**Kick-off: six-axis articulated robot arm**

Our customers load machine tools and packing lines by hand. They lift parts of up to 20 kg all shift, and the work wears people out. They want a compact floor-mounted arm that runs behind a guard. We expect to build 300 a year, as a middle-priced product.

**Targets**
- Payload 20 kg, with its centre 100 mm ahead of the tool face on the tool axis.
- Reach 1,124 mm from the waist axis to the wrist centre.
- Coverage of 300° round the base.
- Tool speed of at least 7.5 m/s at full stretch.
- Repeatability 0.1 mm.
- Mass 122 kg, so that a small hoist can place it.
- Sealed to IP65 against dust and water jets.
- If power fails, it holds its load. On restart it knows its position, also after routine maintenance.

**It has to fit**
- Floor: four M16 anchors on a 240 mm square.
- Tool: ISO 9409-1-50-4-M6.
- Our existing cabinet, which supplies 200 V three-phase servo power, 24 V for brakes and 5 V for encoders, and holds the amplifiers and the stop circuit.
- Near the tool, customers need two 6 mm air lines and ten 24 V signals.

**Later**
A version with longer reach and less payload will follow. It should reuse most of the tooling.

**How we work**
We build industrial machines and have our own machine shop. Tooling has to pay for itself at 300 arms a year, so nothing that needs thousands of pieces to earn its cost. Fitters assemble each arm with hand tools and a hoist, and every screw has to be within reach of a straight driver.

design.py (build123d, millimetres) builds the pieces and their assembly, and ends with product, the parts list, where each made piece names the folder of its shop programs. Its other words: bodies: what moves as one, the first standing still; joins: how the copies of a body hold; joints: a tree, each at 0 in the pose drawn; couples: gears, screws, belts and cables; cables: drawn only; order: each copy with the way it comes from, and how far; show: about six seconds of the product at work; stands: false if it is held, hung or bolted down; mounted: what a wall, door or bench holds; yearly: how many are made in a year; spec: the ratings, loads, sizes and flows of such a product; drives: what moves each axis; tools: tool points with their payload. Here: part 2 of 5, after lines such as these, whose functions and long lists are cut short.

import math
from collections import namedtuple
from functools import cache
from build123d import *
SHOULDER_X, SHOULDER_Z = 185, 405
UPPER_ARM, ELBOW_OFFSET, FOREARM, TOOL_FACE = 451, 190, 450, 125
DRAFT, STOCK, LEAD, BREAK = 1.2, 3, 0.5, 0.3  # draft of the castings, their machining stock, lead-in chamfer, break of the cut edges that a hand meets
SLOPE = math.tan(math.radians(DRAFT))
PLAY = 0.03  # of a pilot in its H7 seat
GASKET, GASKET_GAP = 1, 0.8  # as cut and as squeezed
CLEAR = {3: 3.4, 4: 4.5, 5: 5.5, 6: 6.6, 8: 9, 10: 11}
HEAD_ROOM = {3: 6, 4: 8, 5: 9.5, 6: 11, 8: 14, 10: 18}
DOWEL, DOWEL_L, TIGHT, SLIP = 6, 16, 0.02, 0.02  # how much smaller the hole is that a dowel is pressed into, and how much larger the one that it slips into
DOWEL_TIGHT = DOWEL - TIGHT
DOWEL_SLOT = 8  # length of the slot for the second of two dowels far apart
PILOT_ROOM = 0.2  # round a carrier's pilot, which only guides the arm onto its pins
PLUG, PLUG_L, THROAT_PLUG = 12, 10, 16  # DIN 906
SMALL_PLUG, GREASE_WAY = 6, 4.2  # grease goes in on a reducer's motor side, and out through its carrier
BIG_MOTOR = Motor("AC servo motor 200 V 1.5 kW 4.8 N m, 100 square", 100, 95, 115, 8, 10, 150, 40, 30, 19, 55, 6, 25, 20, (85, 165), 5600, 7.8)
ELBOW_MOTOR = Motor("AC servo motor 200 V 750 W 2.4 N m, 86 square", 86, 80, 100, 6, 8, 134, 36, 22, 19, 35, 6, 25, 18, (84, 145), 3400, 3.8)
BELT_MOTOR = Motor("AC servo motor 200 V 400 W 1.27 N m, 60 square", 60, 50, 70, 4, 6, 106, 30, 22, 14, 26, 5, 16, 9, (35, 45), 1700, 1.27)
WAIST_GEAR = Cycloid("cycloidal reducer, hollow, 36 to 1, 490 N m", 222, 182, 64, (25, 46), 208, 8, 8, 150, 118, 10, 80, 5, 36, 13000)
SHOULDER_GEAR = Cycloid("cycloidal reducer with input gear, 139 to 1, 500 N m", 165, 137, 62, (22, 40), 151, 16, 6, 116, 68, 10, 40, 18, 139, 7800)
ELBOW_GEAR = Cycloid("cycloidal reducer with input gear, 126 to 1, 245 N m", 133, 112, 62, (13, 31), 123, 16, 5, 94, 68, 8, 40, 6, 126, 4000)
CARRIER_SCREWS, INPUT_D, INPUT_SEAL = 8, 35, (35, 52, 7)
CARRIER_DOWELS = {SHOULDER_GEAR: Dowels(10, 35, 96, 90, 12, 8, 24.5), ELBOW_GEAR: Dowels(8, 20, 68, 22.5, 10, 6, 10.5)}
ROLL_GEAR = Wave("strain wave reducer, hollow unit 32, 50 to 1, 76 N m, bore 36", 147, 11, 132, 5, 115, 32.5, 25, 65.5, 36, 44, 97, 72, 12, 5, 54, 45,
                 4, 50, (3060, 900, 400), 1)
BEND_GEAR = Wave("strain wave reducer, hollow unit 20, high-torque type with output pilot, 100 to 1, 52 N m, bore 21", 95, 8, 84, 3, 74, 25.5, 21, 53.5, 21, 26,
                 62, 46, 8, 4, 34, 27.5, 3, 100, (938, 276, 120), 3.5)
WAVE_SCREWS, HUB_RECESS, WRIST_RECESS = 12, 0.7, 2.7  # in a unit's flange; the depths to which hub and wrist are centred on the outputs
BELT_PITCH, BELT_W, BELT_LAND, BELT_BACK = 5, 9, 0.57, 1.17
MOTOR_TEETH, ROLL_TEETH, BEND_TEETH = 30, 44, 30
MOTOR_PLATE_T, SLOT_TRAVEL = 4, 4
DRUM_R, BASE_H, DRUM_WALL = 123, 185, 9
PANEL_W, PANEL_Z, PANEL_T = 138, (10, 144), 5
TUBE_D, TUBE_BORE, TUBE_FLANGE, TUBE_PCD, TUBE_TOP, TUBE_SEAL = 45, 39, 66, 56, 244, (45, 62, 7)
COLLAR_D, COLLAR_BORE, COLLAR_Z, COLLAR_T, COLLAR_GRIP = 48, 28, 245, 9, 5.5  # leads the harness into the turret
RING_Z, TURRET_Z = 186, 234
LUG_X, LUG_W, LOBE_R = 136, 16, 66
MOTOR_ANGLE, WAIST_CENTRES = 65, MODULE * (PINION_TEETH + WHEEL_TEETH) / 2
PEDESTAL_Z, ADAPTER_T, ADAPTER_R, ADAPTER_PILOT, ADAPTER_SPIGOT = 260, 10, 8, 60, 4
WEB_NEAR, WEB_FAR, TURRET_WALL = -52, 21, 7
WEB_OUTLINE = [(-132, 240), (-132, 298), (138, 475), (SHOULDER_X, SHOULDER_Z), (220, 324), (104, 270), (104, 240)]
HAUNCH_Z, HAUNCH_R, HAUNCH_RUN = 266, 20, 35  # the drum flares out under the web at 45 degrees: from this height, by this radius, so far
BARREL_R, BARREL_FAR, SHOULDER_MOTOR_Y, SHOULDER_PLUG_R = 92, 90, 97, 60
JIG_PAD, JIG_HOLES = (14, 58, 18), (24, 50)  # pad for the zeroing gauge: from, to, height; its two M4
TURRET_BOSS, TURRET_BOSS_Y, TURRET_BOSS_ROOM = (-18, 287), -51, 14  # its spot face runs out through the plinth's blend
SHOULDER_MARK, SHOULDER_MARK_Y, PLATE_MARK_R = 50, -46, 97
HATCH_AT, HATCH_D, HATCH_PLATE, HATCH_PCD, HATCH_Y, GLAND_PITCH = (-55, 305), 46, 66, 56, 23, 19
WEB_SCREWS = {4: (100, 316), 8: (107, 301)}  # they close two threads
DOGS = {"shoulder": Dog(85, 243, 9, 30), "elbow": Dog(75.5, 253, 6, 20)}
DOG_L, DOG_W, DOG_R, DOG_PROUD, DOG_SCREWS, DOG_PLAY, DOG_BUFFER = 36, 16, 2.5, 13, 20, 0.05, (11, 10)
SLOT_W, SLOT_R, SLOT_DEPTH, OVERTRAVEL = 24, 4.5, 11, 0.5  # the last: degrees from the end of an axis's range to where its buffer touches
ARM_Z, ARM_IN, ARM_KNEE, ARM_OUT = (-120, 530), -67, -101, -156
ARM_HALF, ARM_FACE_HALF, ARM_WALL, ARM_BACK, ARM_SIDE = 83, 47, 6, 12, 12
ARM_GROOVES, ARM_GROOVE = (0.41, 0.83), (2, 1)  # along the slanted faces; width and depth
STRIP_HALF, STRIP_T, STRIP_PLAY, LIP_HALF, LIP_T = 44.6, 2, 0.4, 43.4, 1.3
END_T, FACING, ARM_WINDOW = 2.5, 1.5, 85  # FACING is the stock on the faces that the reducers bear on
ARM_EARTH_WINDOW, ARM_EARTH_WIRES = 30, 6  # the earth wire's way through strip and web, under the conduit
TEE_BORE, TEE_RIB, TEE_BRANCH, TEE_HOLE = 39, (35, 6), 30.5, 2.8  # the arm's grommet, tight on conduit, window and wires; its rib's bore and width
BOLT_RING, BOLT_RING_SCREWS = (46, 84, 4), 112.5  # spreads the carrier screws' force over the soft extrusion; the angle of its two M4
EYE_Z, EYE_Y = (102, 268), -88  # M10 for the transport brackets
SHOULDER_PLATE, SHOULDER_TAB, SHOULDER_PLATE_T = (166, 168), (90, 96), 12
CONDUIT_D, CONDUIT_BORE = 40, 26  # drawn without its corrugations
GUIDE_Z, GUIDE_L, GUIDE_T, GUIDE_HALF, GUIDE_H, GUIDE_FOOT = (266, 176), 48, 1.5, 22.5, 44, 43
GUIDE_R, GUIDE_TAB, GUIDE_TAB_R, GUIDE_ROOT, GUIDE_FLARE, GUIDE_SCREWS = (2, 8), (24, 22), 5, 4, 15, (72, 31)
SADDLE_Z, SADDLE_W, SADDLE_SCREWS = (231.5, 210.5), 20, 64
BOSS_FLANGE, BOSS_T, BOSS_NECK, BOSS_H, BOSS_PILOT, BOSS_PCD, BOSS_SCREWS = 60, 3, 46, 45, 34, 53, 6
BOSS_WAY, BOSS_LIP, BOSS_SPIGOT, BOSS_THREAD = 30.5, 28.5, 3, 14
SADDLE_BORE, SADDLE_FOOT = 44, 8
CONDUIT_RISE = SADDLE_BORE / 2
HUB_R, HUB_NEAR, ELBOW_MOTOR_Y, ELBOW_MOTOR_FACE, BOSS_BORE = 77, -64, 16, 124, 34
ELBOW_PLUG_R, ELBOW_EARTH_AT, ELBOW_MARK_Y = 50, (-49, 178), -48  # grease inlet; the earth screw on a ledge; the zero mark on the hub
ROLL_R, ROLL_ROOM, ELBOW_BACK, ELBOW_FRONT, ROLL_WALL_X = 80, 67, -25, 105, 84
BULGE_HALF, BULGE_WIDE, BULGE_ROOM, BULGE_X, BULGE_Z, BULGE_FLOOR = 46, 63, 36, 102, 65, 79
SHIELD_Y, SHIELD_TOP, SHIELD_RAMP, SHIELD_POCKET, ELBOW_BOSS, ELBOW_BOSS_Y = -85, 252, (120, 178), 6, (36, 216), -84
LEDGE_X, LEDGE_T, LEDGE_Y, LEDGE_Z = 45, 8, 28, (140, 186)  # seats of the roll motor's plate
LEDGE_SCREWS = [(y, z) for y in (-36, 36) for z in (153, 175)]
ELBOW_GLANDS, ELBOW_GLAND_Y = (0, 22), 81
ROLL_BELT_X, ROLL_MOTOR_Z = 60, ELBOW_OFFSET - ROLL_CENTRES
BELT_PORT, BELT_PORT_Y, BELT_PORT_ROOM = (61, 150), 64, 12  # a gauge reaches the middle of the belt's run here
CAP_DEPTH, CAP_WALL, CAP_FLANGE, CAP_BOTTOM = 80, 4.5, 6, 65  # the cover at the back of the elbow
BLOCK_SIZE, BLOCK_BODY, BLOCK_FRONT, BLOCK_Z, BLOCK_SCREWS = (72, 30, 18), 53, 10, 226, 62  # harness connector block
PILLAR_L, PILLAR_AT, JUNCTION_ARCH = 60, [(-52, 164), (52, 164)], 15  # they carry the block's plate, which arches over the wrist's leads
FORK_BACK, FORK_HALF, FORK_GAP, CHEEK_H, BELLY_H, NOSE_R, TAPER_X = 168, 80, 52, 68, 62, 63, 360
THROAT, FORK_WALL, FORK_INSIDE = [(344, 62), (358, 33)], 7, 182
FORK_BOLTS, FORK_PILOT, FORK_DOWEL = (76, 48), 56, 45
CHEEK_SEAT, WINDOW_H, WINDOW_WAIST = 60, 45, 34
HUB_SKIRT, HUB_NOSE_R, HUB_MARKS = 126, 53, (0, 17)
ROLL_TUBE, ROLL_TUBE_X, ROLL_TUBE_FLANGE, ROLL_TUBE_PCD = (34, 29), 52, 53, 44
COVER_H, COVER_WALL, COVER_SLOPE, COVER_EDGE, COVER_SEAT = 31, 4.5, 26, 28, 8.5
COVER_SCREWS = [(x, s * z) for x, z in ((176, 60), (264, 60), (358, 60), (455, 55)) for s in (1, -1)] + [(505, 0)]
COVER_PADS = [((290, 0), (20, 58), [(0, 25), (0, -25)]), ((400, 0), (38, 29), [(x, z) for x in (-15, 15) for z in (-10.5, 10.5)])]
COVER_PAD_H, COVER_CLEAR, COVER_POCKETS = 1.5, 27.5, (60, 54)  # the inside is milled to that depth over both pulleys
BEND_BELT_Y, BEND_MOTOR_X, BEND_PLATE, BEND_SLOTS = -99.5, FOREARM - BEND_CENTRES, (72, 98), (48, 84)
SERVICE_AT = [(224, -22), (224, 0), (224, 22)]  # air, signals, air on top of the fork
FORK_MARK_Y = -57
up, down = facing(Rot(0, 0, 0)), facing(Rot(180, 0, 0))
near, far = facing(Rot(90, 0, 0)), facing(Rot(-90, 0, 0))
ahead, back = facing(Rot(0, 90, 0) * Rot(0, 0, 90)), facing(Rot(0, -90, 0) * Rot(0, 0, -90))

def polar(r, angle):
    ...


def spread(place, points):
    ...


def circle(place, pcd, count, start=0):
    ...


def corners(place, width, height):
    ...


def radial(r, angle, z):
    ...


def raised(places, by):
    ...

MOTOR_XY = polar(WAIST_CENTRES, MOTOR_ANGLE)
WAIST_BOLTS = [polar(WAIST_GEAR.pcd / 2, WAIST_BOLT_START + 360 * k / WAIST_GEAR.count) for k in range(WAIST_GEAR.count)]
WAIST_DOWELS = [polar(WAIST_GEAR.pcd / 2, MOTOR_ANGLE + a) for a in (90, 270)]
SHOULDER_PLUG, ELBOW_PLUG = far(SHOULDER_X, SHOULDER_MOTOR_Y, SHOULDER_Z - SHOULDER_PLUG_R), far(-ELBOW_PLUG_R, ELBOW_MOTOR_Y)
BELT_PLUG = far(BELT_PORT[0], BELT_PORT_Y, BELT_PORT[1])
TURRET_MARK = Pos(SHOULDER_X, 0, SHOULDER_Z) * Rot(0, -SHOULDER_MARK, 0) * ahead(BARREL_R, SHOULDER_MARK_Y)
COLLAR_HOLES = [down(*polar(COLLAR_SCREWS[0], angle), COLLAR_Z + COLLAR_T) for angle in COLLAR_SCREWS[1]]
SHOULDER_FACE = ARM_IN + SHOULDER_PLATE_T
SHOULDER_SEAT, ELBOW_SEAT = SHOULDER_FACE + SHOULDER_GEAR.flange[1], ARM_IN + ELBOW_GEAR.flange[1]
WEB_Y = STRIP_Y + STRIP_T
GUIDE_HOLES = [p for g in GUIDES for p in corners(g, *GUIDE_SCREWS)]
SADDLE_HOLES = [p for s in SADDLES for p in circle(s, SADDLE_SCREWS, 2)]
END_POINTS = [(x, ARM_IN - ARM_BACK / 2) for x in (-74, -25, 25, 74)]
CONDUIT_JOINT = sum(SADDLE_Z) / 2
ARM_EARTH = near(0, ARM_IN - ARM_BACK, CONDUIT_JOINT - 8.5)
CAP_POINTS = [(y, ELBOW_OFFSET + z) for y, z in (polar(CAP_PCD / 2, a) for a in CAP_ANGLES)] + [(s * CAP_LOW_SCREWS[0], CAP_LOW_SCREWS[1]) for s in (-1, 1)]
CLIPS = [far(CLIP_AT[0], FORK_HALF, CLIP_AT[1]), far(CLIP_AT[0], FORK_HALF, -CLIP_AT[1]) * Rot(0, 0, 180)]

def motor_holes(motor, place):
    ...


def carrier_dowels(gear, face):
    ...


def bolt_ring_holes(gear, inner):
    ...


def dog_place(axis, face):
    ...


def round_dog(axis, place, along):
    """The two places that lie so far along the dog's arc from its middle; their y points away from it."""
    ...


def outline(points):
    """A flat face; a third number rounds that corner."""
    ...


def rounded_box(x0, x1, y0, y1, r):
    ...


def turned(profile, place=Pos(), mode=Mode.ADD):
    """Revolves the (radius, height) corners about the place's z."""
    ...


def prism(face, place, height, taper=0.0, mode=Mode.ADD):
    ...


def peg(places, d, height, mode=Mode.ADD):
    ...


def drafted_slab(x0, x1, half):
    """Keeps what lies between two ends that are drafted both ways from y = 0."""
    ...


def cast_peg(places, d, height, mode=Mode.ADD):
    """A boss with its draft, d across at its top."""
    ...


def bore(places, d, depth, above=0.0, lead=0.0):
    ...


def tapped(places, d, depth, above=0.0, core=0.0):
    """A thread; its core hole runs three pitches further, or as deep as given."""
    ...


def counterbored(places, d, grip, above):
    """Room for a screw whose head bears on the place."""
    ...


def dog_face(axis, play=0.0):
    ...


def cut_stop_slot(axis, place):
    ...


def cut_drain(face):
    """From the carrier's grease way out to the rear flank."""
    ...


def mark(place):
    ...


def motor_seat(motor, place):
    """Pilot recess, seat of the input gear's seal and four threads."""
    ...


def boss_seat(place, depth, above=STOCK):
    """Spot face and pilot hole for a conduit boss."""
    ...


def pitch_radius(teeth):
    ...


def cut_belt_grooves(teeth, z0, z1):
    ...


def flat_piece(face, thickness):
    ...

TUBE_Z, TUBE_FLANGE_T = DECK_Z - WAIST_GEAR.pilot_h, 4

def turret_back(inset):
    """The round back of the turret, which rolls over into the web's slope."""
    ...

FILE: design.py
@cache
def turret_casting():
    """Parted on the plane y = 0."""
    under, top = TURRET_Z - 2, PEDESTAL_Z + 2
    axis, (mx, my) = (SHOULDER_X, 0, SHOULDER_Z), MOTOR_XY
    web = outline(WEB_OUTLINE)
    plinth = outline([(-140, under), (0, under - 3), (140, under), (140, 250), (WEB_FAR, 256, 10), (WEB_FAR - 1, 269), (WEB_NEAR + 0.5, 269),
                      (WEB_NEAR, 256, 11), (-108, 254, 40), (-140, 240)])
    with BuildPart() as turret:
        with BuildPart():
            prism(web, near(), -WEB_NEAR, DRAFT)
            fillet(faces().sort_by(Axis.Y)[0].edges().filter_by(lambda e: e.center().Z > 290 and e.center().X < 100 and e.length > 100), 6)
        extrude(near() * web, amount=-WEB_FAR, taper=DRAFT)
        prism(plinth, ahead(-130), 260)
        add(turret_back(0), mode=Mode.INTERSECT)
        with BuildPart():  # the haunch that blends the web's underside into the drum
            foot, head, reach = HAUNCH_Z - HAUNCH_R, HAUNCH_Z + HAUNCH_RUN, DRUM_R + HAUNCH_RUN
            revolve(near() * outline([(0, foot), (DRUM_R, foot), (DRUM_R, HAUNCH_Z, HAUNCH_R), (reach, head), (0, head)]), Axis.Z)
            prism(outline([(0, WEB_NEAR), (reach, WEB_NEAR), (reach, WEB_FAR), (0, WEB_FAR)]), up(z=foot), head - foot, mode=Mode.INTERSECT)
        with BuildPart():  # the pedestal of the waist motor
            with BuildSketch(up(z=220)):
                with Locations(MOTOR_XY):
                    Circle(LOBE_R)
                add(outline([(mx - LOBE_R - 1.6, 0), (mx + LOBE_R + 1.6, 0), (mx + LOBE_R - 0.02, my + 1.4), (mx - LOBE_R + 0.02, my + 1.4)]))
            extrude(amount=60)
            prism(outline([(0, under - 3), (140, under), (140, top), (0, top + 3)]), ahead(-130), 260, mode=Mode.INTERSECT)
        cast_peg([near(*axis)], 2 * BARREL_R - 0.6, -WEB_NEAR)
        turned([(0, 0), (BARREL_R - 0.3 - WEB_NEAR * SLOPE, 0), (BARREL_R - 1.2, BARREL_FAR, 2), (72, BARREL_FAR), (70, SHOULDER_MOTOR_Y + STOCK),
                (0, SHOULDER_MOTOR_Y + STOCK)], far(*axis))
        prism(rounded_box(BARREL_R - 10, BARREL_R + 4, -JIG_PAD[2] / 2 + 5, JIG_PAD[2] / 2 + 5, 2.5), far(*axis), JIG_PAD[1], DRAFT)
        cast_peg([far(HATCH_AT[0], WEB_FAR - 1, HATCH_AT[1])], HATCH_PLATE, HATCH_Y - WEB_FAR + 1 + STOCK)
    return turret.part


@cache
def turret_room():
    """The way of the cables through the web."""
    with BuildPart() as room:
        prism(outline([(-125, 257), (-125, 293), (110, 447, 8), (150, 302, 8), (95, 277), (95, 250), (-88, 250), (-95, 257)]), near(0, WEB_FAR - TURRET_WALL),
              WEB_FAR - WEB_NEAR - 2 * TURRET_WALL)
        add(turret_back(TURRET_WALL), mode=Mode.INTERSECT)
        bore([near(SHOULDER_X, WEB_NEAR, SHOULDER_Z)], 2 * (DOGS["shoulder"].r + TURRET_WALL) + SLOT_W, 100)
        peg([far(HATCH_AT[0], 0, HATCH_AT[1])], HATCH_D, HATCH_Y + STOCK)
        peg([near(TURRET_BOSS[0], 0, TURRET_BOSS[1])], BOSS_PILOT - 2 * STOCK, -WEB_NEAR)
    return room.part


@cache
def shoulder_room():
    """The shoulder's gear case as cored."""
    flange, body, end = SHOULDER_GEAR.od / 2 - 2, SHOULDER_GEAR.body / 2 - STOCK, SHOULDER_FACE + SHOULDER_GEAR.length + 2
    section = [(0, WEB_NEAR), (flange, WEB_NEAR), (flange, SHOULDER_SEAT - STOCK, 3), (body, SHOULDER_SEAT - STOCK), (body, end), (BARREL_R - 11, end + 8, 6),
               (BARREL_R - 12, 76, 8), (INPUT_D / 2 - 1, 76), (INPUT_D / 2 - 1, SHOULDER_MOTOR_Y + STOCK), (0, SHOULDER_MOTOR_Y + STOCK)]
    place = far(SHOULDER_X, 0, SHOULDER_Z)
    with BuildPart() as room:
        revolve(place * near() * outline(section), Axis.Z.located(place))
    return room.part


PEDESTAL_CUT = (WEB_FAR + 1, (-26, 100), 20)  # the pedestal is faced from the far side: in to this y, along these x, by this cutter
JIG_X, JIG_Z = SHOULDER_X + BARREL_R + 1, SHOULDER_Z - 5


DOWEL_DEPTH = DOWEL_L / 2 + 2


def dowel_slot():
    """The turret's seat for the ring's second dowel points at the first: it takes up their distance, and what the ring grows more than the iron.."""
    with BuildSketch(down(*WAIST_DOWELS[1], TURRET_Z)) as slot:
        SlotOverall(DOWEL_SLOT, DOWEL + SLIP, rotation=90 - MOTOR_ANGLE)
    return slot.sketch.face()


def make_turret():
    under, gear = down(z=TURRET_Z), SHOULDER_GEAR
    flip = lambda points: [(x, -y) for x, y in points]
    mouth, seat = near(SHOULDER_X, WEB_NEAR, SHOULDER_Z), near(SHOULDER_X, SHOULDER_SEAT, SHOULDER_Z)
    boss, hatch = near(TURRET_BOSS[0], TURRET_BOSS_Y, TURRET_BOSS[1]), far(HATCH_AT[0], HATCH_Y, HATCH_AT[1])
    with BuildPart() as turret:
        add(turret_casting())
        add([turret_room(), shoulder_room()], mode=Mode.SUBTRACT)
        # underside
        split(bisect_by=Plane.XY.offset(TURRET_Z), keep=Keep.TOP)
        tapped(spread(under, flip(WAIST_BOLTS)), WAIST_GEAR.screw, 13)
        bore([down(*WAIST_DOWELS[0], TURRET_Z)], DOWEL + SLIP, DOWEL_DEPTH)
        extrude(dowel_slot(), amount=DOWEL_DEPTH, dir=(0, 0, 1), mode=Mode.SUBTRACT)
        bore([under], TUBE_SEAL[1], TUBE_SEAL[2] + 0.5, lead=LEAD)
        bore([under], COLLAR_D, COLLAR_Z + COLLAR_T - TURRET_Z)
        tapped(COLLAR_HOLES, 3, 6)
        # waist motor
        y, (x0, x1), cutter = PEDESTAL_CUT
        prism(rounded_box(x0 - cutter / 2, x1 + cutter / 2, PEDESTAL_Z, PEDESTAL_Z + cutter, cutter / 2 - 0.01), near(0, 150), 150 - y, mode=Mode.SUBTRACT)
        bore(spread(under, flip([MOTOR_XY])), ADAPTER_PILOT, PEDESTAL_Z - TURRET_Z)
        tapped(motor_holes(BIG_MOTOR, up(*MOTOR_XY, PEDESTAL_Z)), BIG_MOTOR.screw, 12)
        # shoulder
        bore([mouth], gear.od + 1, SHOULDER_SEAT - WEB_NEAR)
        bore([seat], gear.body, gear.length - gear.flange[1] + 6, lead=LEAD)
        tapped(circle(seat, gear.pcd, gear.count), gear.screw, 14)
        cut_stop_slot("shoulder", mouth)
        motor = far(SHOULDER_X, SHOULDER_MOTOR_Y, SHOULDER_Z)
        bore([motor], 2 * BARREL_R, 0, above=STOCK)
        motor_seat(BIG_MOTOR, motor)
        tapped([SHOULDER_PLUG], PLUG, PLUG_L + 2.5, core=25)
        mark(TURRET_MARK)
        with Locations((JIG_X, JIG_PAD[0], JIG_Z)):
            Box(10, 60, 30, align=(Align.MIN, Align.MIN, Align.CENTER), mode=Mode.SUBTRACT)
        tapped([ahead(JIG_X, y, JIG_Z) for y in JIG_HOLES], 4, 6)
        # cable ways and the web's two threads
        boss_seat(boss, TURRET_WALL, TURRET_BOSS_ROOM)
        bore(circle(boss, BOSS_PCD, BOSS_SCREWS), 3, TURRET_WALL)
        bore([hatch], HATCH_PLATE + 2, 0, above=STOCK)
        bore(circle(hatch, HATCH_PCD, 4), 4, HATCH_Y - WEB_FAR + TURRET_WALL)
        for d, (x, z) in WEB_SCREWS.items():
            bore([near(x, TURRET_BOSS_Y, z)], HEAD_ROOM[d], 0, above=1)
            bore([near(x, TURRET_BOSS_Y, z)], d, TURRET_WALL)
    return turret.part


def hatch_face(gasket=False):
    with BuildSketch() as face:
        Circle(HATCH_PLATE / 2 + 0.5)
        if gasket:
            Circle(HATCH_D / 2 - 0.5, mode=Mode.SUBTRACT)
        with PolarLocations(HATCH_PCD / 2, 4):
            Circle(CLEAR[4] / 2, mode=Mode.SUBTRACT)
    return face.face()


def make_gland_plate():
    with BuildPart() as plate:
        extrude(hatch_face(), amount=PANEL_T)
        bore(corners(up(z=PANEL_T), GLAND_PITCH, GLAND_PITCH), 12, PANEL_T)
    return plate.part


def make_gland_gasket():
    return flat_piece(hatch_face(gasket=True), GASKET)


CONDUIT_BOSS = [(BOSS_LIP / 2, -BOSS_SPIGOT), (BOSS_PILOT / 2 - PLAY, -BOSS_SPIGOT, LEAD), (BOSS_PILOT / 2 - PLAY, 0), (BOSS_FLANGE / 2, 0),
                (BOSS_FLANGE / 2, BOSS_T, 0.3), (BOSS_NECK / 2, BOSS_T), (BOSS_NECK / 2, BOSS_H, LEAD), (BOSS_WAY / 2, BOSS_H), (BOSS_WAY / 2, 0), (BOSS_LIP / 2, 0)]


def make_conduit_boss():
    with BuildPart() as boss:
        turned(CONDUIT_BOSS)
        bore([up(z=BOSS_H)], 32, BOSS_THREAD)  # M32 x 1.5 conduit entry
        bore(circle(up(z=BOSS_T), BOSS_PCD, BOSS_SCREWS), CLEAR[3], BOSS_T)
    return boss.part


BUSH_END, BUSH_NOSE = BOSS_H - BOSS_THREAD + 1.7, -2 * BOSS_SPIGOT
CABLE_BUSH = [(CONDUIT_BORE / 2, BUSH_NOSE, 0.6), (BOSS_LIP / 2 - 0.1, BUSH_NOSE), (BOSS_LIP / 2 - 0.1, 0), (BOSS_WAY / 2 - 0.1, 0),
              (BOSS_WAY / 2 - 0.1, BUSH_END, 0.3), (CONDUIT_BORE / 2, BUSH_END, 0.6)]


def make_cable_bush():  # lines the boss, shut in between its lip and the conduit's fitting
    with BuildPart() as bush:
        turned(CABLE_BUSH)
    return bush.part


# ================================================================ Upper arm
def shoulder_plate_face():
    (w, h), (tab_w, tab) = SHOULDER_PLATE, SHOULDER_TAB
    right = [(tab_w / 2, -tab, 4), (tab_w / 2 + 20, -h / 2, 12), (w / 2, -h / 2, 2), (w / 2, h / 2, 2)]
    return outline(right + [(-x, y, r) for x, y, r in right[::-1]])


def make_shoulder_plate():
    top, gear = up(z=SHOULDER_PLATE_T), SHOULDER_GEAR
    with BuildPart() as plate:
        extrude(shoulder_plate_face(), amount=SHOULDER_PLATE_T)
        bore([down()], gear.pilot + PILOT_ROOM, SHOULDER_PLATE_T, lead=LEAD)
        bore(circle(top, gear.carrier_pcd, CARRIER_SCREWS), CLEAR[gear.carrier_screw], SHOULDER_PLATE_T)
        bore(carrier_dowels(gear, down()), CARRIER_DOWELS[gear].d + 2 * SLIP, SHOULDER_PLATE_T)
        bore(bolt_ring_holes(gear, top), 4, SHOULDER_PLATE_T)
        dog = dog_place("shoulder", down())
        prism(dog_face("shoulder", DOG_PLAY), dog, SHOULDER_PLATE_T, mode=Mode.SUBTRACT)
        bore(round_dog("shoulder", dog, DOG_SCREWS / 2), CLEAR[6], SHOULDER_PLATE_T)
        cut_drain(down())
        mark(down(*polar(PLATE_MARK_R, SHOULDER_MARK)))
    return plate.part


def bolt_ring(gear):
    bore_d, d, t = BOLT_RING
    with BuildPart() as ring:
        with BuildSketch():
            Circle(d / 2)
            Circle(bore_d / 2, mode=Mode.SUBTRACT)
            with PolarLocations(gear.carrier_pcd / 2, CARRIER_SCREWS):
                Circle(CLEAR[gear.carrier_screw] / 2, mode=Mode.SUBTRACT)
            with Locations(*bolt_ring_holes(gear, up())):
                Circle(CLEAR[4] / 2, mode=Mode.SUBTRACT)
        extrude(amount=t)
    return ring.part


def make_shoulder_bolt_ring():
    return bolt_ring(SHOULDER_GEAR)


def make_elbow_bolt_ring():
    return bolt_ring(ELBOW_GEAR)


def dog_grip(axis):
    return DOGS[axis].pocket + DOG_PROUD - 6.5


def stop_dog(axis):
    """It stands on the floor of its pocket, and its x points away from the joint's axis."""
    with BuildPart() as dog:
        extrude(dog_face(axis), amount=DOGS[axis].pocket + DOG_PROUD)
        counterbored(round_dog(axis, up(z=dog_grip(axis)), DOG_SCREWS / 2), 6, dog_grip(axis), DOG_PROUD)
    return dog.part


def make_shoulder_dog():
    return stop_dog("shoulder")


def make_elbow_dog():
    return stop_dog("elbow")


def arm_section(stock=0.0):
    """The extrusion's outline and its hollow. A slot in the outer face takes the strip."""
    knee, edge = Vector(ARM_HALF, ARM_KNEE), Vector(ARM_FACE_HALF, ARM_OUT)
    along = (knee - edge).normalized()
    inward = Vector(-along.Y, along.X)
    width, depth = ARM_GROOVE
    grooves = [edge + (knee - edge) * f + along * (s * width / 2) + inward * d for f in ARM_GROOVES for s, d in ((-1, 0), (-1, depth), (1, depth), (1, 0))]
    slot = [(STRIP_HALF + STRIP_PLAY, WEB_Y), (STRIP_HALF + STRIP_PLAY, ARM_OUT + LIP_T), (LIP_HALF, ARM_OUT + LIP_T), (LIP_HALF, ARM_OUT)]
    right = slot + [(round(p.X, 2), round(p.Y, 2)) for p in (edge, *grooves, knee)] + [(ARM_HALF, ARM_IN + stock)]
    hollow = [(ARM_FACE_HALF - 1, WEB_Y + ARM_WALL), (ARM_HALF - ARM_SIDE, ARM_KNEE - 7), (ARM_HALF - ARM_SIDE, ARM_IN - ARM_BACK)]
    return [half + [(-x, y) for x, y in half[::-1]] for half in (right, hollow)]


def make_upper_arm():
    outside, hollow = arm_section()
    length = ARM_Z[1] - ARM_Z[0]
    with BuildPart() as arm:
        prism(outline(outside), up(z=ARM_Z[0]), length)
        prism(outline(hollow), up(z=ARM_Z[0]), length, mode=Mode.SUBTRACT)
        for z, gear in ((0, SHOULDER_GEAR), (UPPER_ARM, ELBOW_GEAR)):
            face = far(0, ARM_IN, z)
            bore([face], gear.pilot + PILOT_ROOM, ARM_BACK, lead=LEAD)
            bore(circle(face, gear.carrier_pcd, CARRIER_SCREWS), CLEAR[gear.carrier_screw], ARM_BACK)
            for place, d in zip(carrier_dowels(gear, face), (CARRIER_DOWELS[gear].d, CARRIER_DOWELS[gear].shank)):
                bore([place], d - TIGHT, ARM_BACK)
            bore(bolt_ring_holes(gear, near(0, ARM_IN - ARM_BACK, z)), CLEAR[4] if gear is SHOULDER_GEAR else 4, ARM_BACK)
            bore([near(0, WEB_Y, z)], ARM_WINDOW, ARM_WALL)
        # the dogs' seats, the elbow's grease outlet and its zero mark
        elbow = far(0, ARM_IN, UPPER_ARM)
        prism(dog_face("elbow", DOG_PLAY), dog_place("elbow", elbow), ARM_BACK, mode=Mode.SUBTRACT)
        for axis, face in (("shoulder", far(0, SHOULDER_FACE)), ("elbow", elbow)):
            bore(round_dog(axis, dog_place(axis, face), DOG_SCREWS / 2), 6, 2 * ARM_BACK)
        cut_drain(elbow)
        mark(back(-ARM_HALF, ARM_IN - ARM_BACK / 2, UPPER_ARM))
        # earth, conduit, transport brackets and end plates
        bore([near(0, WEB_Y, CONDUIT_JOINT)], ARM_EARTH_WINDOW, ARM_WALL)
        tapped([ARM_EARTH], 5, 7.5)
        bore(raised(GUIDE_HOLES + SADDLE_HOLES, -STRIP_T), 5, ARM_WALL)
        bore([ahead(ARM_HALF, EYE_Y, z) for z in EYE_Z], 10, ARM_SIDE)
        tapped(spread(up(z=ARM_Z[1]), END_POINTS) + spread(up(z=ARM_Z[0]) * Rot(0, 180, 0), END_POINTS), 4, 9)
    return arm.part


def make_arm_strip():
    with BuildPart() as strip:
        with BuildSketch():
            add(outline([(-STRIP_HALF, ARM_Z[0]), (STRIP_HALF, ARM_Z[0]), (STRIP_HALF, ARM_Z[1]), (-STRIP_HALF, ARM_Z[1])]))
            with Locations(*[(p.position.X, p.position.Z) for p in GUIDE_HOLES + SADDLE_HOLES]):
                Circle(CLEAR[5] / 2, mode=Mode.SUBTRACT)
            with Locations((0, CONDUIT_JOINT)):
                Circle(ARM_EARTH_WINDOW / 2 + STRIP_PLAY, mode=Mode.SUBTRACT)
        extrude(amount=STRIP_T)
    return strip.part


def make_arm_end_plate():
    right = [(ARM_FACE_HALF, ARM_OUT, 2), (ARM_HALF, ARM_KNEE, 2), (ARM_HALF, ARM_IN, 1)]
    with BuildPart() as plate:
        extrude(outline(right + [(-x, y, r) for x, y, r in right[::-1]]), amount=END_T)
        bore(spread(up(z=END_T), END_POINTS), CLEAR[4], END_T)
    return plate.part


def make_conduit_guide():
    """A hat of stainless sheet over the conduit, with a tongue that flares where the conduit bends away."""
    t, (foot_r, top_r), (tab_w, tab_l) = GUIDE_T, GUIDE_R, GUIDE_TAB
    outer = [(GUIDE_FOOT, t), (GUIDE_HALF, t, foot_r), (GUIDE_HALF, GUIDE_H, top_r + t)]
    inner = [(GUIDE_HALF - t, GUIDE_H - t, top_r), (GUIDE_HALF - t, 0, foot_r + t), (GUIDE_FOOT, 0)]
    other = lambda points: [(-p[0], *p[1:]) for p in points[::-1]]
    root = GUIDE_L / 2 + GUIDE_ROOT
    with BuildPart() as guide:
        prism(outline(outer + other(outer) + other(inner) + inner), near(0, GUIDE_L / 2), GUIDE_L)
        with Locations((0, GUIDE_L / 2, GUIDE_H)):
            Box(tab_w, root - GUIDE_L / 2, t, align=(Align.CENTER, Align.MIN, Align.MAX))
        pivot = Axis((0, root, GUIDE_H + foot_r), (1, 0, 0))
        revolve(near(0, root, GUIDE_H - t / 2) * Face.make_rect(tab_w, t), pivot, GUIDE_FLARE)
        tongue = Pos(0, root, GUIDE_H + foot_r) * Rot(GUIDE_FLARE, 0, 0) * Pos(0, 0, -foot_r - t)
        prism(outline([(-tab_w / 2, 0), (tab_w / 2, 0), (tab_w / 2, tab_l - GUIDE_ROOT, GUIDE_TAB_R), (-tab_w / 2, tab_l - GUIDE_ROOT, GUIDE_TAB_R)]), tongue, t)
        bore(corners(up(z=t), *GUIDE_SCREWS), CLEAR[5], t)
        bore(circle(up(z=GUIDE_H), GUIDE_SCREWS[1], 2, 90), CLEAR[3], t)
    return guide.part


TEE_L, TEE_DEPTH = SADDLE_Z[0] - SADDLE_Z[1] + SADDLE_W, STRIP_T + ARM_WALL
TEE_MOUTHS = [near(0, -TEE_L / 2, CONDUIT_RISE), far(0, TEE_L / 2, CONDUIT_RISE)]
TEE_WIRES = circle(down(z=-TEE_DEPTH), ARM_EARTH_WIRES, 2)


def make_arm_grommet():
    """A rubber tee. The saddles squeeze its sleeve onto both lengths of conduit, and its branch seals the earth wires' way into the arm."""
    with BuildPart() as tee:
        peg(raised(TEE_MOUTHS[:1], -TEE_L), SADDLE_BORE, TEE_L)
        turned([(0, -TEE_DEPTH), (TEE_BRANCH / 2, -TEE_DEPTH, 1), (TEE_BRANCH / 2, CONDUIT_RISE), (0, CONDUIT_RISE)])
        bore(TEE_MOUTHS, TEE_BORE, (TEE_L - TEE_RIB[1]) / 2, lead=1)
        bore(TEE_MOUTHS[:1], TEE_RIB[0], TEE_L)
        bore(TEE_WIRES, TEE_HOLE, TEE_DEPTH + CONDUIT_RISE)
    return tee.part


# ================================================================ Elbow
def keyhole(r, half, bottom, corner):
    """The barrel's circle with the bulge below it, seen along the forearm."""
    with BuildSketch() as face:
        with Locations((0, ELBOW_OFFSET)):
            Circle(r)
        add(outline([(-half, bottom, corner), (half, bottom, corner), (half, ELBOW_OFFSET), (-half, ELBOW_OFFSET)]))
        fillet(face.vertices().filter_by(lambda v: abs(abs(v.X) - half) < 0.01 and v.Y > bottom + corner + 1), 12)
    return face.face()


def shield_ramp(depth):
    """The air outside the shield's slope, seen along the forearm."""
    low, high = SHIELD_RAMP
    return outline([(HUB_NEAR + depth + 0.5, -1), (HUB_NEAR + depth + 0.5, low), (SHIELD_Y + depth - 0.5, high), (SHIELD_Y - 9, high), (SHIELD_Y - 9, -1)])


@cache
def elbow_casting():
    """Parted on the plane y = 0."""
    rear, front = ELBOW_BACK - 2, ELBOW_FRONT + 2
    with BuildPart() as elbow:
        with BuildPart():  # the shield, which rises from the hub to carry the conduit boss
            prism(outline([(ELBOW_BACK + 1, 0), (HUB_R + 0.7, 0), (HUB_R + 0.7, SHIELD_TOP + 2, 30), (ELBOW_BACK + 1, SHIELD_TOP + 2, 30)]), near(), -SHIELD_Y, DRAFT)
            fillet(faces().sort_by(Axis.Y)[0].edges().filter_by(lambda e: e.center().Z > 10), 3)
            prism(shield_ramp(0), ahead(-40), 130, mode=Mode.SUBTRACT)
            prism(outline([(-40, 100), (22, 100), (-40, 164)]), near(0, HUB_NEAR - 1), 25, -2 * DRAFT, Mode.SUBTRACT)  # clears the upper arm
        cast_peg([near()], 2 * HUB_R - 0.6, -HUB_NEAR)
        with BuildPart(mode=Mode.SUBTRACT):  # its shallow pocket
            prism(outline([(-15, 86, 8), (66, 86, 8), (57, 172, 8), (-10, 172, 8)]), near(0, HUB_NEAR + SHIELD_POCKET + 1), 30, -2 * DRAFT)
            prism(shield_ramp(SHIELD_POCKET), ahead(-40), 130, mode=Mode.INTERSECT)
        with BuildPart():  # the barrel of the roll drive
            peg([ahead(rear - 5, 0, ELBOW_OFFSET)], 2 * ROLL_R, front - rear + 10)
            drafted_slab(rear, front, ROLL_R + 1)
        bulge = outline([(rear - 1.5, BULGE_Z), (BULGE_X + 1, BULGE_Z, 16), (BULGE_X + 1, ELBOW_OFFSET), (rear - 1.5, ELBOW_OFFSET)])
        for side in (1, -1):
            with BuildPart():
                extrude(near() * bulge, amount=BULGE_WIDE + 20, dir=(0, side, 0), taper=DRAFT)
                flank = Plane((0, side * BULGE_HALF, BULGE_Z), z_dir=(0, side * 70, BULGE_HALF - BULGE_WIDE))
                split(bisect_by=flank, keep=Keep.BOTTOM)
                fillet(faces().sort_by(Axis(flank.origin, flank.z_dir))[-1].edges().filter_by(lambda e: e.center().X > 0 and e.center().Z < ELBOW_OFFSET - 5), 9)
        cast_peg([far()], ELBOW_MOTOR_FACE - 4, ELBOW_MOTOR_Y + STOCK)
        prism(rounded_box(-24, 24, -BULGE_Z - 6, -48, 4), far(), ELBOW_MOTOR_Y - 2, DRAFT)  # joins the motor's boss to the bulge
        prism(rounded_box(ELBOW_GLANDS[0] - 14, ELBOW_GLANDS[1] + 14, -13, 13, 10), far(0, ROLL_R - 6, ELBOW_OFFSET), ELBOW_GLAND_Y - ROLL_R + 6 + 2, 3 * DRAFT)
    return elbow.part


@cache
def elbow_room():
    """Room of the roll drive, with two ledges for its motor plate."""
    with BuildPart() as room:
        prism(keyhole(ROLL_ROOM, BULGE_ROOM, BULGE_FLOOR, 8), ahead(ELBOW_BACK - 5), ROLL_WALL_X - ELBOW_BACK + 5)
        prism(rounded_box(-BULGE_ROOM, BULGE_ROOM, BULGE_FLOOR, ROLL_MOTOR_Z, 8), ahead(ROLL_WALL_X - 1), BULGE_X - ROLL_WALL_X - 8)
        peg([ahead(0, 0, ELBOW_OFFSET)], ROLL_GEAR.body - 2 * STOCK, ELBOW_FRONT + 5)
        for side in (1, -1):
            ledge = outline([(side * LEDGE_Y, LEDGE_Z[0], 4), (side * 75, LEDGE_Z[0]), (side * 75, LEDGE_Z[1]), (side * LEDGE_Y, LEDGE_Z[1], 4)])
            prism(ledge, ahead(LEDGE_X - 2), LEDGE_T + 2, mode=Mode.SUBTRACT)
    return room.part


@cache
def elbow_gear_room():
    """The elbow's gear case as cored."""
    flange, body, end = ELBOW_GEAR.od / 2 - 2, ELBOW_GEAR.body / 2 - STOCK, ARM_IN + ELBOW_GEAR.length
    section = [(0, HUB_NEAR), (flange, HUB_NEAR), (flange, ELBOW_SEAT - STOCK, 3), (body, ELBOW_SEAT - STOCK), (body, end - 1, 3),
               (INPUT_D / 2 - 1, end - 1), (INPUT_D / 2 - 1, ELBOW_MOTOR_Y + STOCK), (0, ELBOW_MOTOR_Y + STOCK)]
    with BuildPart() as room:
        revolve(far() * near() * outline(section), Axis.Y)
    return room.part


REAR_CUT = BULGE_Z - 2  # the rear face is milled down to here
LEDGE_CUT = 2 * ROLL_ROOM - 3


def make_elbow_housing():
    gear, mouth, seat = ELBOW_GEAR, near(0, HUB_NEAR), near(0, ELBOW_SEAT)
    front, boss, motor = ahead(ELBOW_FRONT, 0, ELBOW_OFFSET), near(ELBOW_BOSS[0], ELBOW_BOSS_Y, ELBOW_BOSS[1]), far(0, ELBOW_MOTOR_Y)
    with BuildPart() as elbow:
        add(elbow_casting())
        add([elbow_room(), elbow_gear_room()], mode=Mode.SUBTRACT)
        # elbow reducer and motor
        bore([mouth], gear.od + 1, ELBOW_SEAT - HUB_NEAR)
        bore([seat], gear.body, gear.length - gear.flange[1] + 1.5, lead=LEAD)
        tapped(circle(seat, gear.pcd, gear.count), gear.screw, 14)
        cut_stop_slot("elbow", mouth)
        bore([motor], ELBOW_MOTOR_FACE, 0, above=STOCK)
        motor_seat(ELBOW_MOTOR, motor)
        tapped([ELBOW_PLUG], SMALL_PLUG, 8, core=21)
        mark(back(-HUB_R, ELBOW_MARK_Y))
        # roll reducer, motor plate and cover
        split(bisect_by=Plane.YZ.offset(ELBOW_FRONT), keep=Keep.BOTTOM)
        bore([front], ROLL_GEAR.body, ELBOW_FRONT - ROLL_WALL_X + 1, lead=LEAD)
        tapped(circle(front, ROLL_GEAR.pcd, WAVE_SCREWS, 15), ROLL_GEAR.screw, 11)
        with Locations((ELBOW_BACK, 0, REAR_CUT)):
            Box(40, 200, 220, align=(Align.MAX, Align.CENTER, Align.MIN), mode=Mode.SUBTRACT)
        tapped(spread(back(ELBOW_BACK), CAP_POINTS), 4, 12)
        bore([back(LEDGE_X, 0, ELBOW_OFFSET)], LEDGE_CUT, 0, above=STOCK)
        bore(spread(back(LEDGE_X), [*LEDGE_SCREWS, *PILLAR_AT, ELBOW_EARTH_AT]), 5, LEDGE_T)
        bore([BELT_PLUG], 18, 0, above=BELT_PORT_ROOM)
        bore([BELT_PLUG], PLUG, 18)
        mark(near(ELBOW_FRONT - 5, -ROLL_R, ELBOW_OFFSET))
        # cable ways
        boss_seat(boss, BOSS_BORE)
        tapped(circle(boss, BOSS_PCD, BOSS_SCREWS), 3, 6)
        glands = [far(x, ELBOW_GLAND_Y, ELBOW_OFFSET) for x in ELBOW_GLANDS]
        bore(glands, 18, 0, above=STOCK)
        bore(glands, 12, ELBOW_GLAND_Y - ROLL_ROOM + 2)
    return elbow.part


def cap_rim(grow=0.0):
    return keyhole(ROLL_R + grow, BULGE_HALF - 2 + grow, CAP_BOTTOM - grow, 10)


def cap_dome(inset, start):
    """The cover's dome: full depth behind the roll motor, sloping away above the harness. Its z points to the rear."""
    # depth, top radius, its centre, half width below, bottom
    rows = [(start, 69.5, ELBOW_OFFSET, 42, 75), (CAP_DEPTH * 0.45, 59, 183, 41, 76), (CAP_DEPTH - inset, 45, 174, 39.5, 77)]
    with BuildPart() as dome:
        sections = []
        for z, r, centre, half, bottom in rows:
            r, half, bottom, corner = r - inset, half - inset, bottom + inset, 10 - inset
            waist, hip = polar(r, -25), (half, 118)
            with BuildLine(mode=Mode.PRIVATE) as rim:
                ThreePointArc((waist[0], centre + waist[1]), (0, centre + r), (-waist[0], centre + waist[1]))
                for s in (1, -1):
                    Spline((s * waist[0], centre + waist[1]), (s * hip[0], hip[1] - 14), tangents=[(s * polar(1, -115)[0], polar(1, -115)[1]), (0, -1)])
                FilletPolyline((half, hip[1] - 14), (half, bottom), (-half, bottom), (-half, hip[1] - 14), radius=corner)
            sections.append(Pos(0, 0, z) * Face(rim.wire()))
        loft(sections)
    return dome.part


@cache
def elbow_cover_casting():
    with BuildPart() as cover:
        prism(cap_rim(), up(z=-STOCK), CAP_FLANGE + STOCK, DRAFT)
        add(cap_dome(0, 0))
    return cover.part


@cache
def elbow_cover_room():
    return cap_dome(CAP_WALL, -STOCK)


def make_elbow_cover():
    with BuildPart() as cover:
        add(elbow_cover_casting())
        add(elbow_cover_room(), mode=Mode.SUBTRACT)
        split(bisect_by=Plane.XY, keep=Keep.TOP)
        counterbored(spread(up(z=CAP_FLANGE - 1), CAP_POINTS), 4, CAP_FLANGE, 1)
    return cover.part


def make_elbow_gasket():
    with BuildPart() as gasket:
        extrude(cap_rim(), amount=GASKET)
        extrude(keyhole(ROLL_ROOM, BULGE_ROOM + 1, BULGE_FLOOR, 8), amount=GASKET, mode=Mode.SUBTRACT)
        bore(spread(up(z=GASKET), CAP_POINTS), CLEAR[4], GASKET)
    return gasket.part

def make_junction_plate():  # carries the connector block and the tie at the roll tube; the driver passes under it to the motor plate's screws
    (y, z), arch, notch, floor = PILLAR_AT[1], JUNCTION_ARCH, BLOCK_BODY / 2 + 0.3, BLOCK_Z - BLOCK_SIZE[1] / 2 - 0.3
    right = [(notch, floor), (notch, BLOCK_Z + 6, 2), (BLOCK_SIZE[0] / 2 + 1, BLOCK_Z + 6, 4), (y + 6, 200, 10), (y + 6, z - 6, 5.5), (y - 7, z - 6, 5.5),
             (y - 7, ELBOW_OFFSET - 8, 4)]
    top = up(z=MOTOR_PLATE_T)
    with BuildPart() as plate:
        with BuildSketch():
            add(outline(right + [(-p[0], *p[1:]) for p in right[::-1]]))
            with Locations((0, ELBOW_OFFSET - arch)):
                SlotCenterToCenter(2 * arch, 2 * arch, rotation=90, mode=Mode.SUBTRACT)
        extrude(amount=MOTOR_PLATE_T)
        bore(spread(top, PILLAR_AT), CLEAR[5], MOTOR_PLATE_T)
        bore(circle(top * Pos(0, BLOCK_Z), BLOCK_SCREWS, 2) + [top * Pos(-ROLL_TUBE_PCD / 2, ELBOW_OFFSET)], 4, MOTOR_PLATE_T)
    return plate.part


def slotted_face(shape, slots, angle):
    """A motor plate: the motor's pilot at the origin, and slots along the belt."""
    with BuildSketch() as face:
        add(shape)
        Circle(BELT_MOTOR.pilot / 2 + 0.15, mode=Mode.SUBTRACT)
        with Locations(*slots):
            SlotCenterToCenter(SLOT_TRAVEL, CLEAR[5], rotation=angle, mode=Mode.SUBTRACT)
    return face.face()


def roll_plate_face():
    right = [(31, -31, 5), (31, 27, 4), (43, 32, 3), (43, 70, 4), (22, 70, 3), (16, 54, 8)]
    return slotted_face(outline(right + [(-x, y, r) for x, y, r in right[::-1]]), [(y, z - ROLL_MOTOR_Z) for y, z in LEDGE_SCREWS], 90)


def bend_plate_face():
    (w, h), (x, y) = BEND_PLATE, BEND_SLOTS
    return slotted_face(rounded_box(-w / 2, w / 2, -h / 2, h / 2, 5), [(a * x / 2, b * y / 2) for a in (1, -1) for b in (1, -1)], 0)


def motor_plate(face, motor):
    with BuildPart() as plate:
        extrude(face, amount=MOTOR_PLATE_T)
        bore(motor_holes(motor, up(z=MOTOR_PLATE_T)), motor.screw, MOTOR_PLATE_T)
    return plate.part


def make_roll_motor_plate():
    return motor_plate(roll_plate_face(), BELT_MOTOR)


def make_bend_motor_plate():
    return motor_plate(bend_plate_face(), BELT_MOTOR)


# A reducer's pulley: its z runs out of the end of the input shaft, on which it is centred.
# The roll pulley's teeth stand back from the reducer, so that the belt can pass between that and the motor's pulley
PULLEY_WEB, PULLEY_SKIRT, ROLL_PULLEY_HUB = 5.5, 5, 60
PULLEY_W = PULLEY_WEB + PULLEY_SKIRT
ROLL_RIM, BEND_RIM = (round(pitch_radius(teeth) - BELT_LAND, 2) for teeth in (ROLL_TEETH, BEND_TEETH))
ROLL_PULLEY = [(ROLL_GEAR.stub / 2, -PULLEY_SKIRT, LEAD), (ROLL_PULLEY_HUB / 2, -PULLEY_SKIRT), (ROLL_PULLEY_HUB / 2, 0), (ROLL_RIM, 0), (ROLL_RIM, PULLEY_W),
               (ROLL_GEAR.stub / 2 + 1, PULLEY_W), (ROLL_GEAR.stub / 2 + 1, PULLEY_WEB), (ROLL_GEAR.bore / 2, PULLEY_WEB), (ROLL_GEAR.bore / 2, 0),
               (ROLL_GEAR.stub / 2, 0)]
BEND_PULLEY = [(BEND_GEAR.stub / 2, -PULLEY_SKIRT, LEAD), (BEND_RIM, -PULLEY_SKIRT), (BEND_RIM, PULLEY_WEB), (9, PULLEY_WEB), (9, 0), (BEND_GEAR.stub / 2, 0)]
BEND_PULLEY_GRIP = 3


def make_roll_pulley():
    with BuildPart() as pulley:
        turned(ROLL_PULLEY)
        cut_belt_grooves(ROLL_TEETH, 0, PULLEY_W)
        bore(circle(up(z=PULLEY_WEB), ROLL_GEAR.stub_pcd, 6), CLEAR[ROLL_GEAR.stub_screw], PULLEY_WEB)
    return pulley.part


def make_bend_pulley():
    with BuildPart() as pulley:
        turned(BEND_PULLEY)
        cut_belt_grooves(BEND_TEETH, -PULLEY_SKIRT, PULLEY_WEB)
        counterbored(circle(up(z=BEND_PULLEY_GRIP), BEND_GEAR.stub_pcd, 6), BEND_GEAR.stub_screw, BEND_PULLEY_GRIP, PULLEY_WEB)
    return pulley.part


# ================================================================ Forearm
HUB_SEAT, HUB_GRIP, HUB_BLEND, HUB_END = ELBOW_FRONT + ROLL_GEAR.face, 14, 40, FORK_BACK + 4
HUB_OUTSIDE = [(ROLL_R - BREAK, ELBOW_FRONT + 1), (ROLL_R, ELBOW_FRONT + 1 + BREAK), (ROLL_R, HUB_SKIRT + 9, HUB_BLEND), (HUB_NOSE_R, FORK_BACK),
               (FORK_PILOT / 2 - PLAY, FORK_BACK), (FORK_PILOT / 2 - PLAY, HUB_END - LEAD), (FORK_PILOT / 2 - PLAY - LEAD, HUB_END)]
HUB_INSIDE = [(ROLL_TUBE[0] / 2, HUB_END), (ROLL_TUBE[0] / 2, HUB_SEAT + 2.5), (25, HUB_SEAT + 2.5), (25, HUB_SEAT), (ROLL_GEAR.out / 2, HUB_SEAT),
              (ROLL_GEAR.out / 2, HUB_SEAT - HUB_RECESS), (ROLL_GEAR.body / 2 + 1.5, HUB_SEAT - HUB_RECESS), (ROLL_GEAR.body / 2 + 1.5, HUB_SKIRT - 3),
              (ROLL_GEAR.od / 2 + 1, HUB_SKIRT - 3), (ROLL_GEAR.od / 2 + 1, ELBOW_FRONT + 1)]


def make_forearm_hub():
    """Its z is the roll axis; the skirt hides the reducer's flange."""
    face = up(z=FORK_BACK)
    with BuildPart() as hub:
        revolve(near() * outline(HUB_OUTSIDE + HUB_INSIDE), Axis.Z)
        counterbored(circle(up(z=HUB_SEAT + HUB_GRIP), ROLL_GEAR.out_pcd, ROLL_GEAR.out_count, 15), ROLL_GEAR.out_screw, HUB_GRIP, FORK_BACK - HUB_SEAT)
        tapped(corners(face, *FORK_BOLTS), 8, 18)
        bore([face * Pos(0, FORK_DOWEL)], DOWEL_TIGHT, DOWEL_L / 2 + 1)
        tapped(circle(up(z=HUB_END), ROLL_TUBE_PCD, 3, -90), 4, 8)
        bore([radial(ROLL_R, 180 + a, ELBOW_FRONT + 7) for a in HUB_MARKS], 5.5, 2.5)  # the first is the roll's zero mark
    return hub.part


FOREARM_TUBE = [(ROLL_TUBE[1] / 2, ROLL_TUBE_X, 1), (ROLL_TUBE[0] / 2 - 0.1, ROLL_TUBE_X, LEAD), (ROLL_TUBE[0] / 2 - 0.1, HUB_END),
                (ROLL_TUBE_FLANGE / 2, HUB_END), (ROLL_TUBE_FLANGE / 2, HUB_END + TUBE_FLANGE_T, LEAD), (ROLL_TUBE[1] / 2, HUB_END + TUBE_FLANGE_T, 1)]


def make_forearm_tube():  # keeps the cables off the spinning bore
    with BuildPart() as tube:
        turned(FOREARM_TUBE)
        bore(circle(up(z=HUB_END + TUBE_FLANGE_T), ROLL_TUBE_PCD, 3, -90), CLEAR[4], TUBE_FLANGE_T)
    return tube.part


def cheek_face(inset=0.0, rear=FORK_BACK):
    """The side of the fork and of its covers."""
    h, r = CHEEK_H - inset, NOSE_R - inset
    lean = math.degrees(math.atan2(CHEEK_H, FOREARM - TAPER_X) - math.asin(NOSE_R / math.hypot(CHEEK_H, FOREARM - TAPER_X)))
    x, y = polar(r, 90 - lean)
    knee = FOREARM + x - (h - y) / math.tan(math.radians(lean))
    with BuildSketch() as face:
        with BuildLine():
            FilletPolyline((FOREARM + x, y), (knee, h), (rear, h), radius=900 - inset)
            FilletPolyline((FOREARM + x, -y), (knee, -h), (rear, -h), radius=900 - inset)
            Line((rear, h), (rear, -h))
            ThreePointArc((FOREARM + x, y), (FOREARM + r, 0), (FOREARM + x, -y))
        make_face()
    face = face.face()
    return face if face.normal_at().Z > 0 else -face


def throat_face(rear, inset):
    (x0, z0), (x1, z1) = THROAT
    upper = [(x1 + 0.8 - inset, 0), (x1 - inset, z1 - inset / 3, 30), (x0 - inset / 2, z0 - inset, 3 + inset / 2), (rear, z0 - inset)]
    return outline([(x, -z, *r) for x, z, *r in upper[:0:-1]] + upper)


@cache
def fork_casting():
    """Parted on the plane z = 0: two cheeks, and the box between them."""
    rear, side = FORK_BACK - 4, FORK_HALF + 2
    with BuildPart() as fork:
        prism(throat_face(rear, 0), near(0, FORK_HALF - 5), 2 * FORK_HALF - 10)
        for s in (1, -1):
            with BuildPart():
                prism(cheek_face(0, rear), near(0, side + 2), 2 * side + 4)
                rise = (CHEEK_H + 1) * SLOPE
                waist = [(FORK_GAP, 0), (FORK_GAP + rise, CHEEK_H + 1), (side, CHEEK_H + 1), (side + rise, 0), (side, -CHEEK_H - 1), (FORK_GAP + rise, -CHEEK_H - 1)]
                prism(outline([(s * y, z) for y, z in waist]), ahead(rear), 400, mode=Mode.INTERSECT)
        for s in (1, -1):
            prism(outline([(rear, 0), (rear + 70 * SLOPE, s * 70), (rear - 5, s * 70), (rear - 5, 0)]), near(0, 100), 200, mode=Mode.SUBTRACT)
    return fork.part


def window_face():
    """The opening under each cover; it narrows to carry the bend motor's plate."""
    a, b = BEND_MOTOR_X - BEND_PLATE[0] / 2, BEND_MOTOR_X + BEND_PLATE[0] / 2
    upper = [(FOREARM + WINDOW_H, WINDOW_H, WINDOW_H - 0.5), (b + 16, WINDOW_H, 8), (b + 4, WINDOW_WAIST, 8), (a - 4, WINDOW_WAIST, 8), (a - 16, WINDOW_H, 8),
             (FORK_INSIDE + 2, WINDOW_H, 8)]
    return outline([(x, -z, r) for x, z, r in upper[::-1]] + upper)


@cache
def fork_room():
    inner = FORK_HALF - FORK_WALL - 3
    with BuildPart() as room:
        prism(throat_face(FORK_INSIDE + 2, FORK_WALL), near(0, inner), 2 * inner)
        prism(window_face(), near(0, -CHEEK_SEAT - 2), 24)
        prism(window_face(), near(0, CHEEK_SEAT + 26), 24)
        peg([near(FOREARM, CHEEK_SEAT + 3)], BEND_GEAR.body - 2 * STOCK, 2 * CHEEK_SEAT + 6)
        peg([back(FORK_INSIDE + 5)], FORK_PILOT - 2 * STOCK, 25)
    return room.part


BOLT_SEAT = (31, 34, 16)  # the bolts' seats are milled through the windows: in to this y, up to this z, by this cutter
THROAT_PLUG_X = THROAT[1][0] - 0.5


def make_fork():
    rear, gear = back(FORK_BACK), BEND_GEAR
    with BuildPart() as fork:
        add(fork_casting())
        add(fork_room(), mode=Mode.SUBTRACT)
        split(bisect_by=Plane.YZ.offset(FORK_BACK), keep=Keep.TOP)
        bore([rear], FORK_PILOT, FORK_INSIDE + 2 - FORK_BACK, lead=LEAD)
        bore(corners(rear, *FORK_BOLTS), CLEAR[8], FORK_INSIDE + 2 - FORK_BACK)
        bore([rear * Pos(0, FORK_DOWEL)], DOWEL + 0.1, DOWEL_L / 2 + 2)
        for side, s, screws in ((near, -1, WAVE_SCREWS), (far, 1, WAVE_SCREWS // 2)):
            face, seat = side(0, s * FORK_HALF), side(FOREARM, s * CHEEK_SEAT)
            split(bisect_by=Plane(face), keep=Keep.BOTTOM)
            tapped(spread(face, COVER_SCREWS), 4, 9)
            bore([face * Pos(FOREARM, 0)], gear.od + PLAY, FORK_HALF - CHEEK_SEAT)
            bore([seat], gear.body, CHEEK_SEAT - FORK_GAP + 1, lead=LEAD)
            bore(circle(seat, gear.pcd, screws), gear.screw, CHEEK_SEAT - FORK_GAP + 1)
            y, z, cutter = BOLT_SEAT
            prism(rounded_box(FORK_INSIDE, FORK_INSIDE + cutter, -z - cutter / 2, z + cutter / 2, cutter / 2 - 0.01), side(0, s * y), FORK_HALF - y, mode=Mode.SUBTRACT)
        bore(corners(near(BEND_MOTOR_X, -FORK_HALF), *BEND_SLOTS), 5, FORK_WALL + 3)
        # the bolts ride in on the driver through these; they are plugged flush and painted over
        bore(corners(ahead(THROAT_PLUG_X), *FORK_BOLTS), THROAT_PLUG, FORK_WALL + 5, above=2)
        bore(CLIPS, 4, FORK_WALL + 3)
        mark(ahead(FOREARM + NOSE_R, FORK_MARK_Y))  # it stands between the index plates at the bend's zero
        service = spread(up(z=BELLY_H - 0.5), SERVICE_AT)
        bore(service, 18, 0, above=1)
        bore(service, 12, FORK_WALL)
    return fork.part


def cover_shell(wall):
    """The crowned side cover, or the room in it. Its z points away from the fork."""
    lean, height = math.radians(COVER_SLOPE), COVER_H - wall + STOCK
    with BuildPart() as shell:
        prism(cheek_face(wall / math.cos(lean) - STOCK * math.tan(lean), FORK_BACK - 40), up(z=-STOCK), height, COVER_SLOPE)
        fillet(shell.faces().sort_by(Axis.Z)[-1].edges().filter_by(lambda e: e.center().X > FORK_BACK + 20), COVER_EDGE - wall)
        split(bisect_by=Plane((FORK_BACK + wall, 0, 0), z_dir=(1, 0, -SLOPE)), keep=Keep.TOP)
        fillet(shell.faces().sort_by(Axis.X)[0].edges().filter_by(lambda e: e.bounding_box().max.Z > 0), 6 - wall)
    return shell.part


@cache
def fork_cover_casting():
    with BuildPart() as cover:
        add(cover_shell(0))
        for centre, (w, h), _ in COVER_PADS:
            prism(rounded_box(-w / 2, w / 2, -h / 2, h / 2, 3), up(*centre, COVER_H - 1), COVER_PAD_H + 1, 10)
    return cover.part


@cache
def fork_cover_room():
    with BuildPart() as room:
        add(cover_shell(COVER_WALL))
        cast_peg(spread(down(z=COVER_H), COVER_SCREWS), 12, COVER_H + STOCK, Mode.SUBTRACT)
    return room.part


def make_fork_cover():
    with BuildPart() as cover:
        add(fork_cover_casting())
        add(fork_cover_room(), mode=Mode.SUBTRACT)
        split(bisect_by=Plane.XY, keep=Keep.TOP)
        counterbored(spread(up(z=COVER_SEAT), COVER_SCREWS), 4, COVER_SEAT, COVER_H)
        for x, d in zip((BEND_MOTOR_X, FOREARM), COVER_POCKETS):
            bore([down(x, 0, COVER_CLEAR)], d, 0, above=STOCK)
        for centre, _, points in COVER_PADS:  # blind holes, as for the drive rivets of a label
            bore(spread(up(*centre, COVER_H + COVER_PAD_H), points), 2.5, 3.5)
    return cover.part


def make_fork_gasket():
    with BuildPart() as gasket:
        with BuildSketch():
            add(cheek_face())
            add(cheek_face(13.5, FORK_BACK + 13.5), mode=Mode.SUBTRACT)
            with Locations(*COVER_SCREWS):
                Circle(CLEAR[4] / 2, mode=Mode.SUBTRACT)
        extrude(amount=GASKET)
    return gasket.part
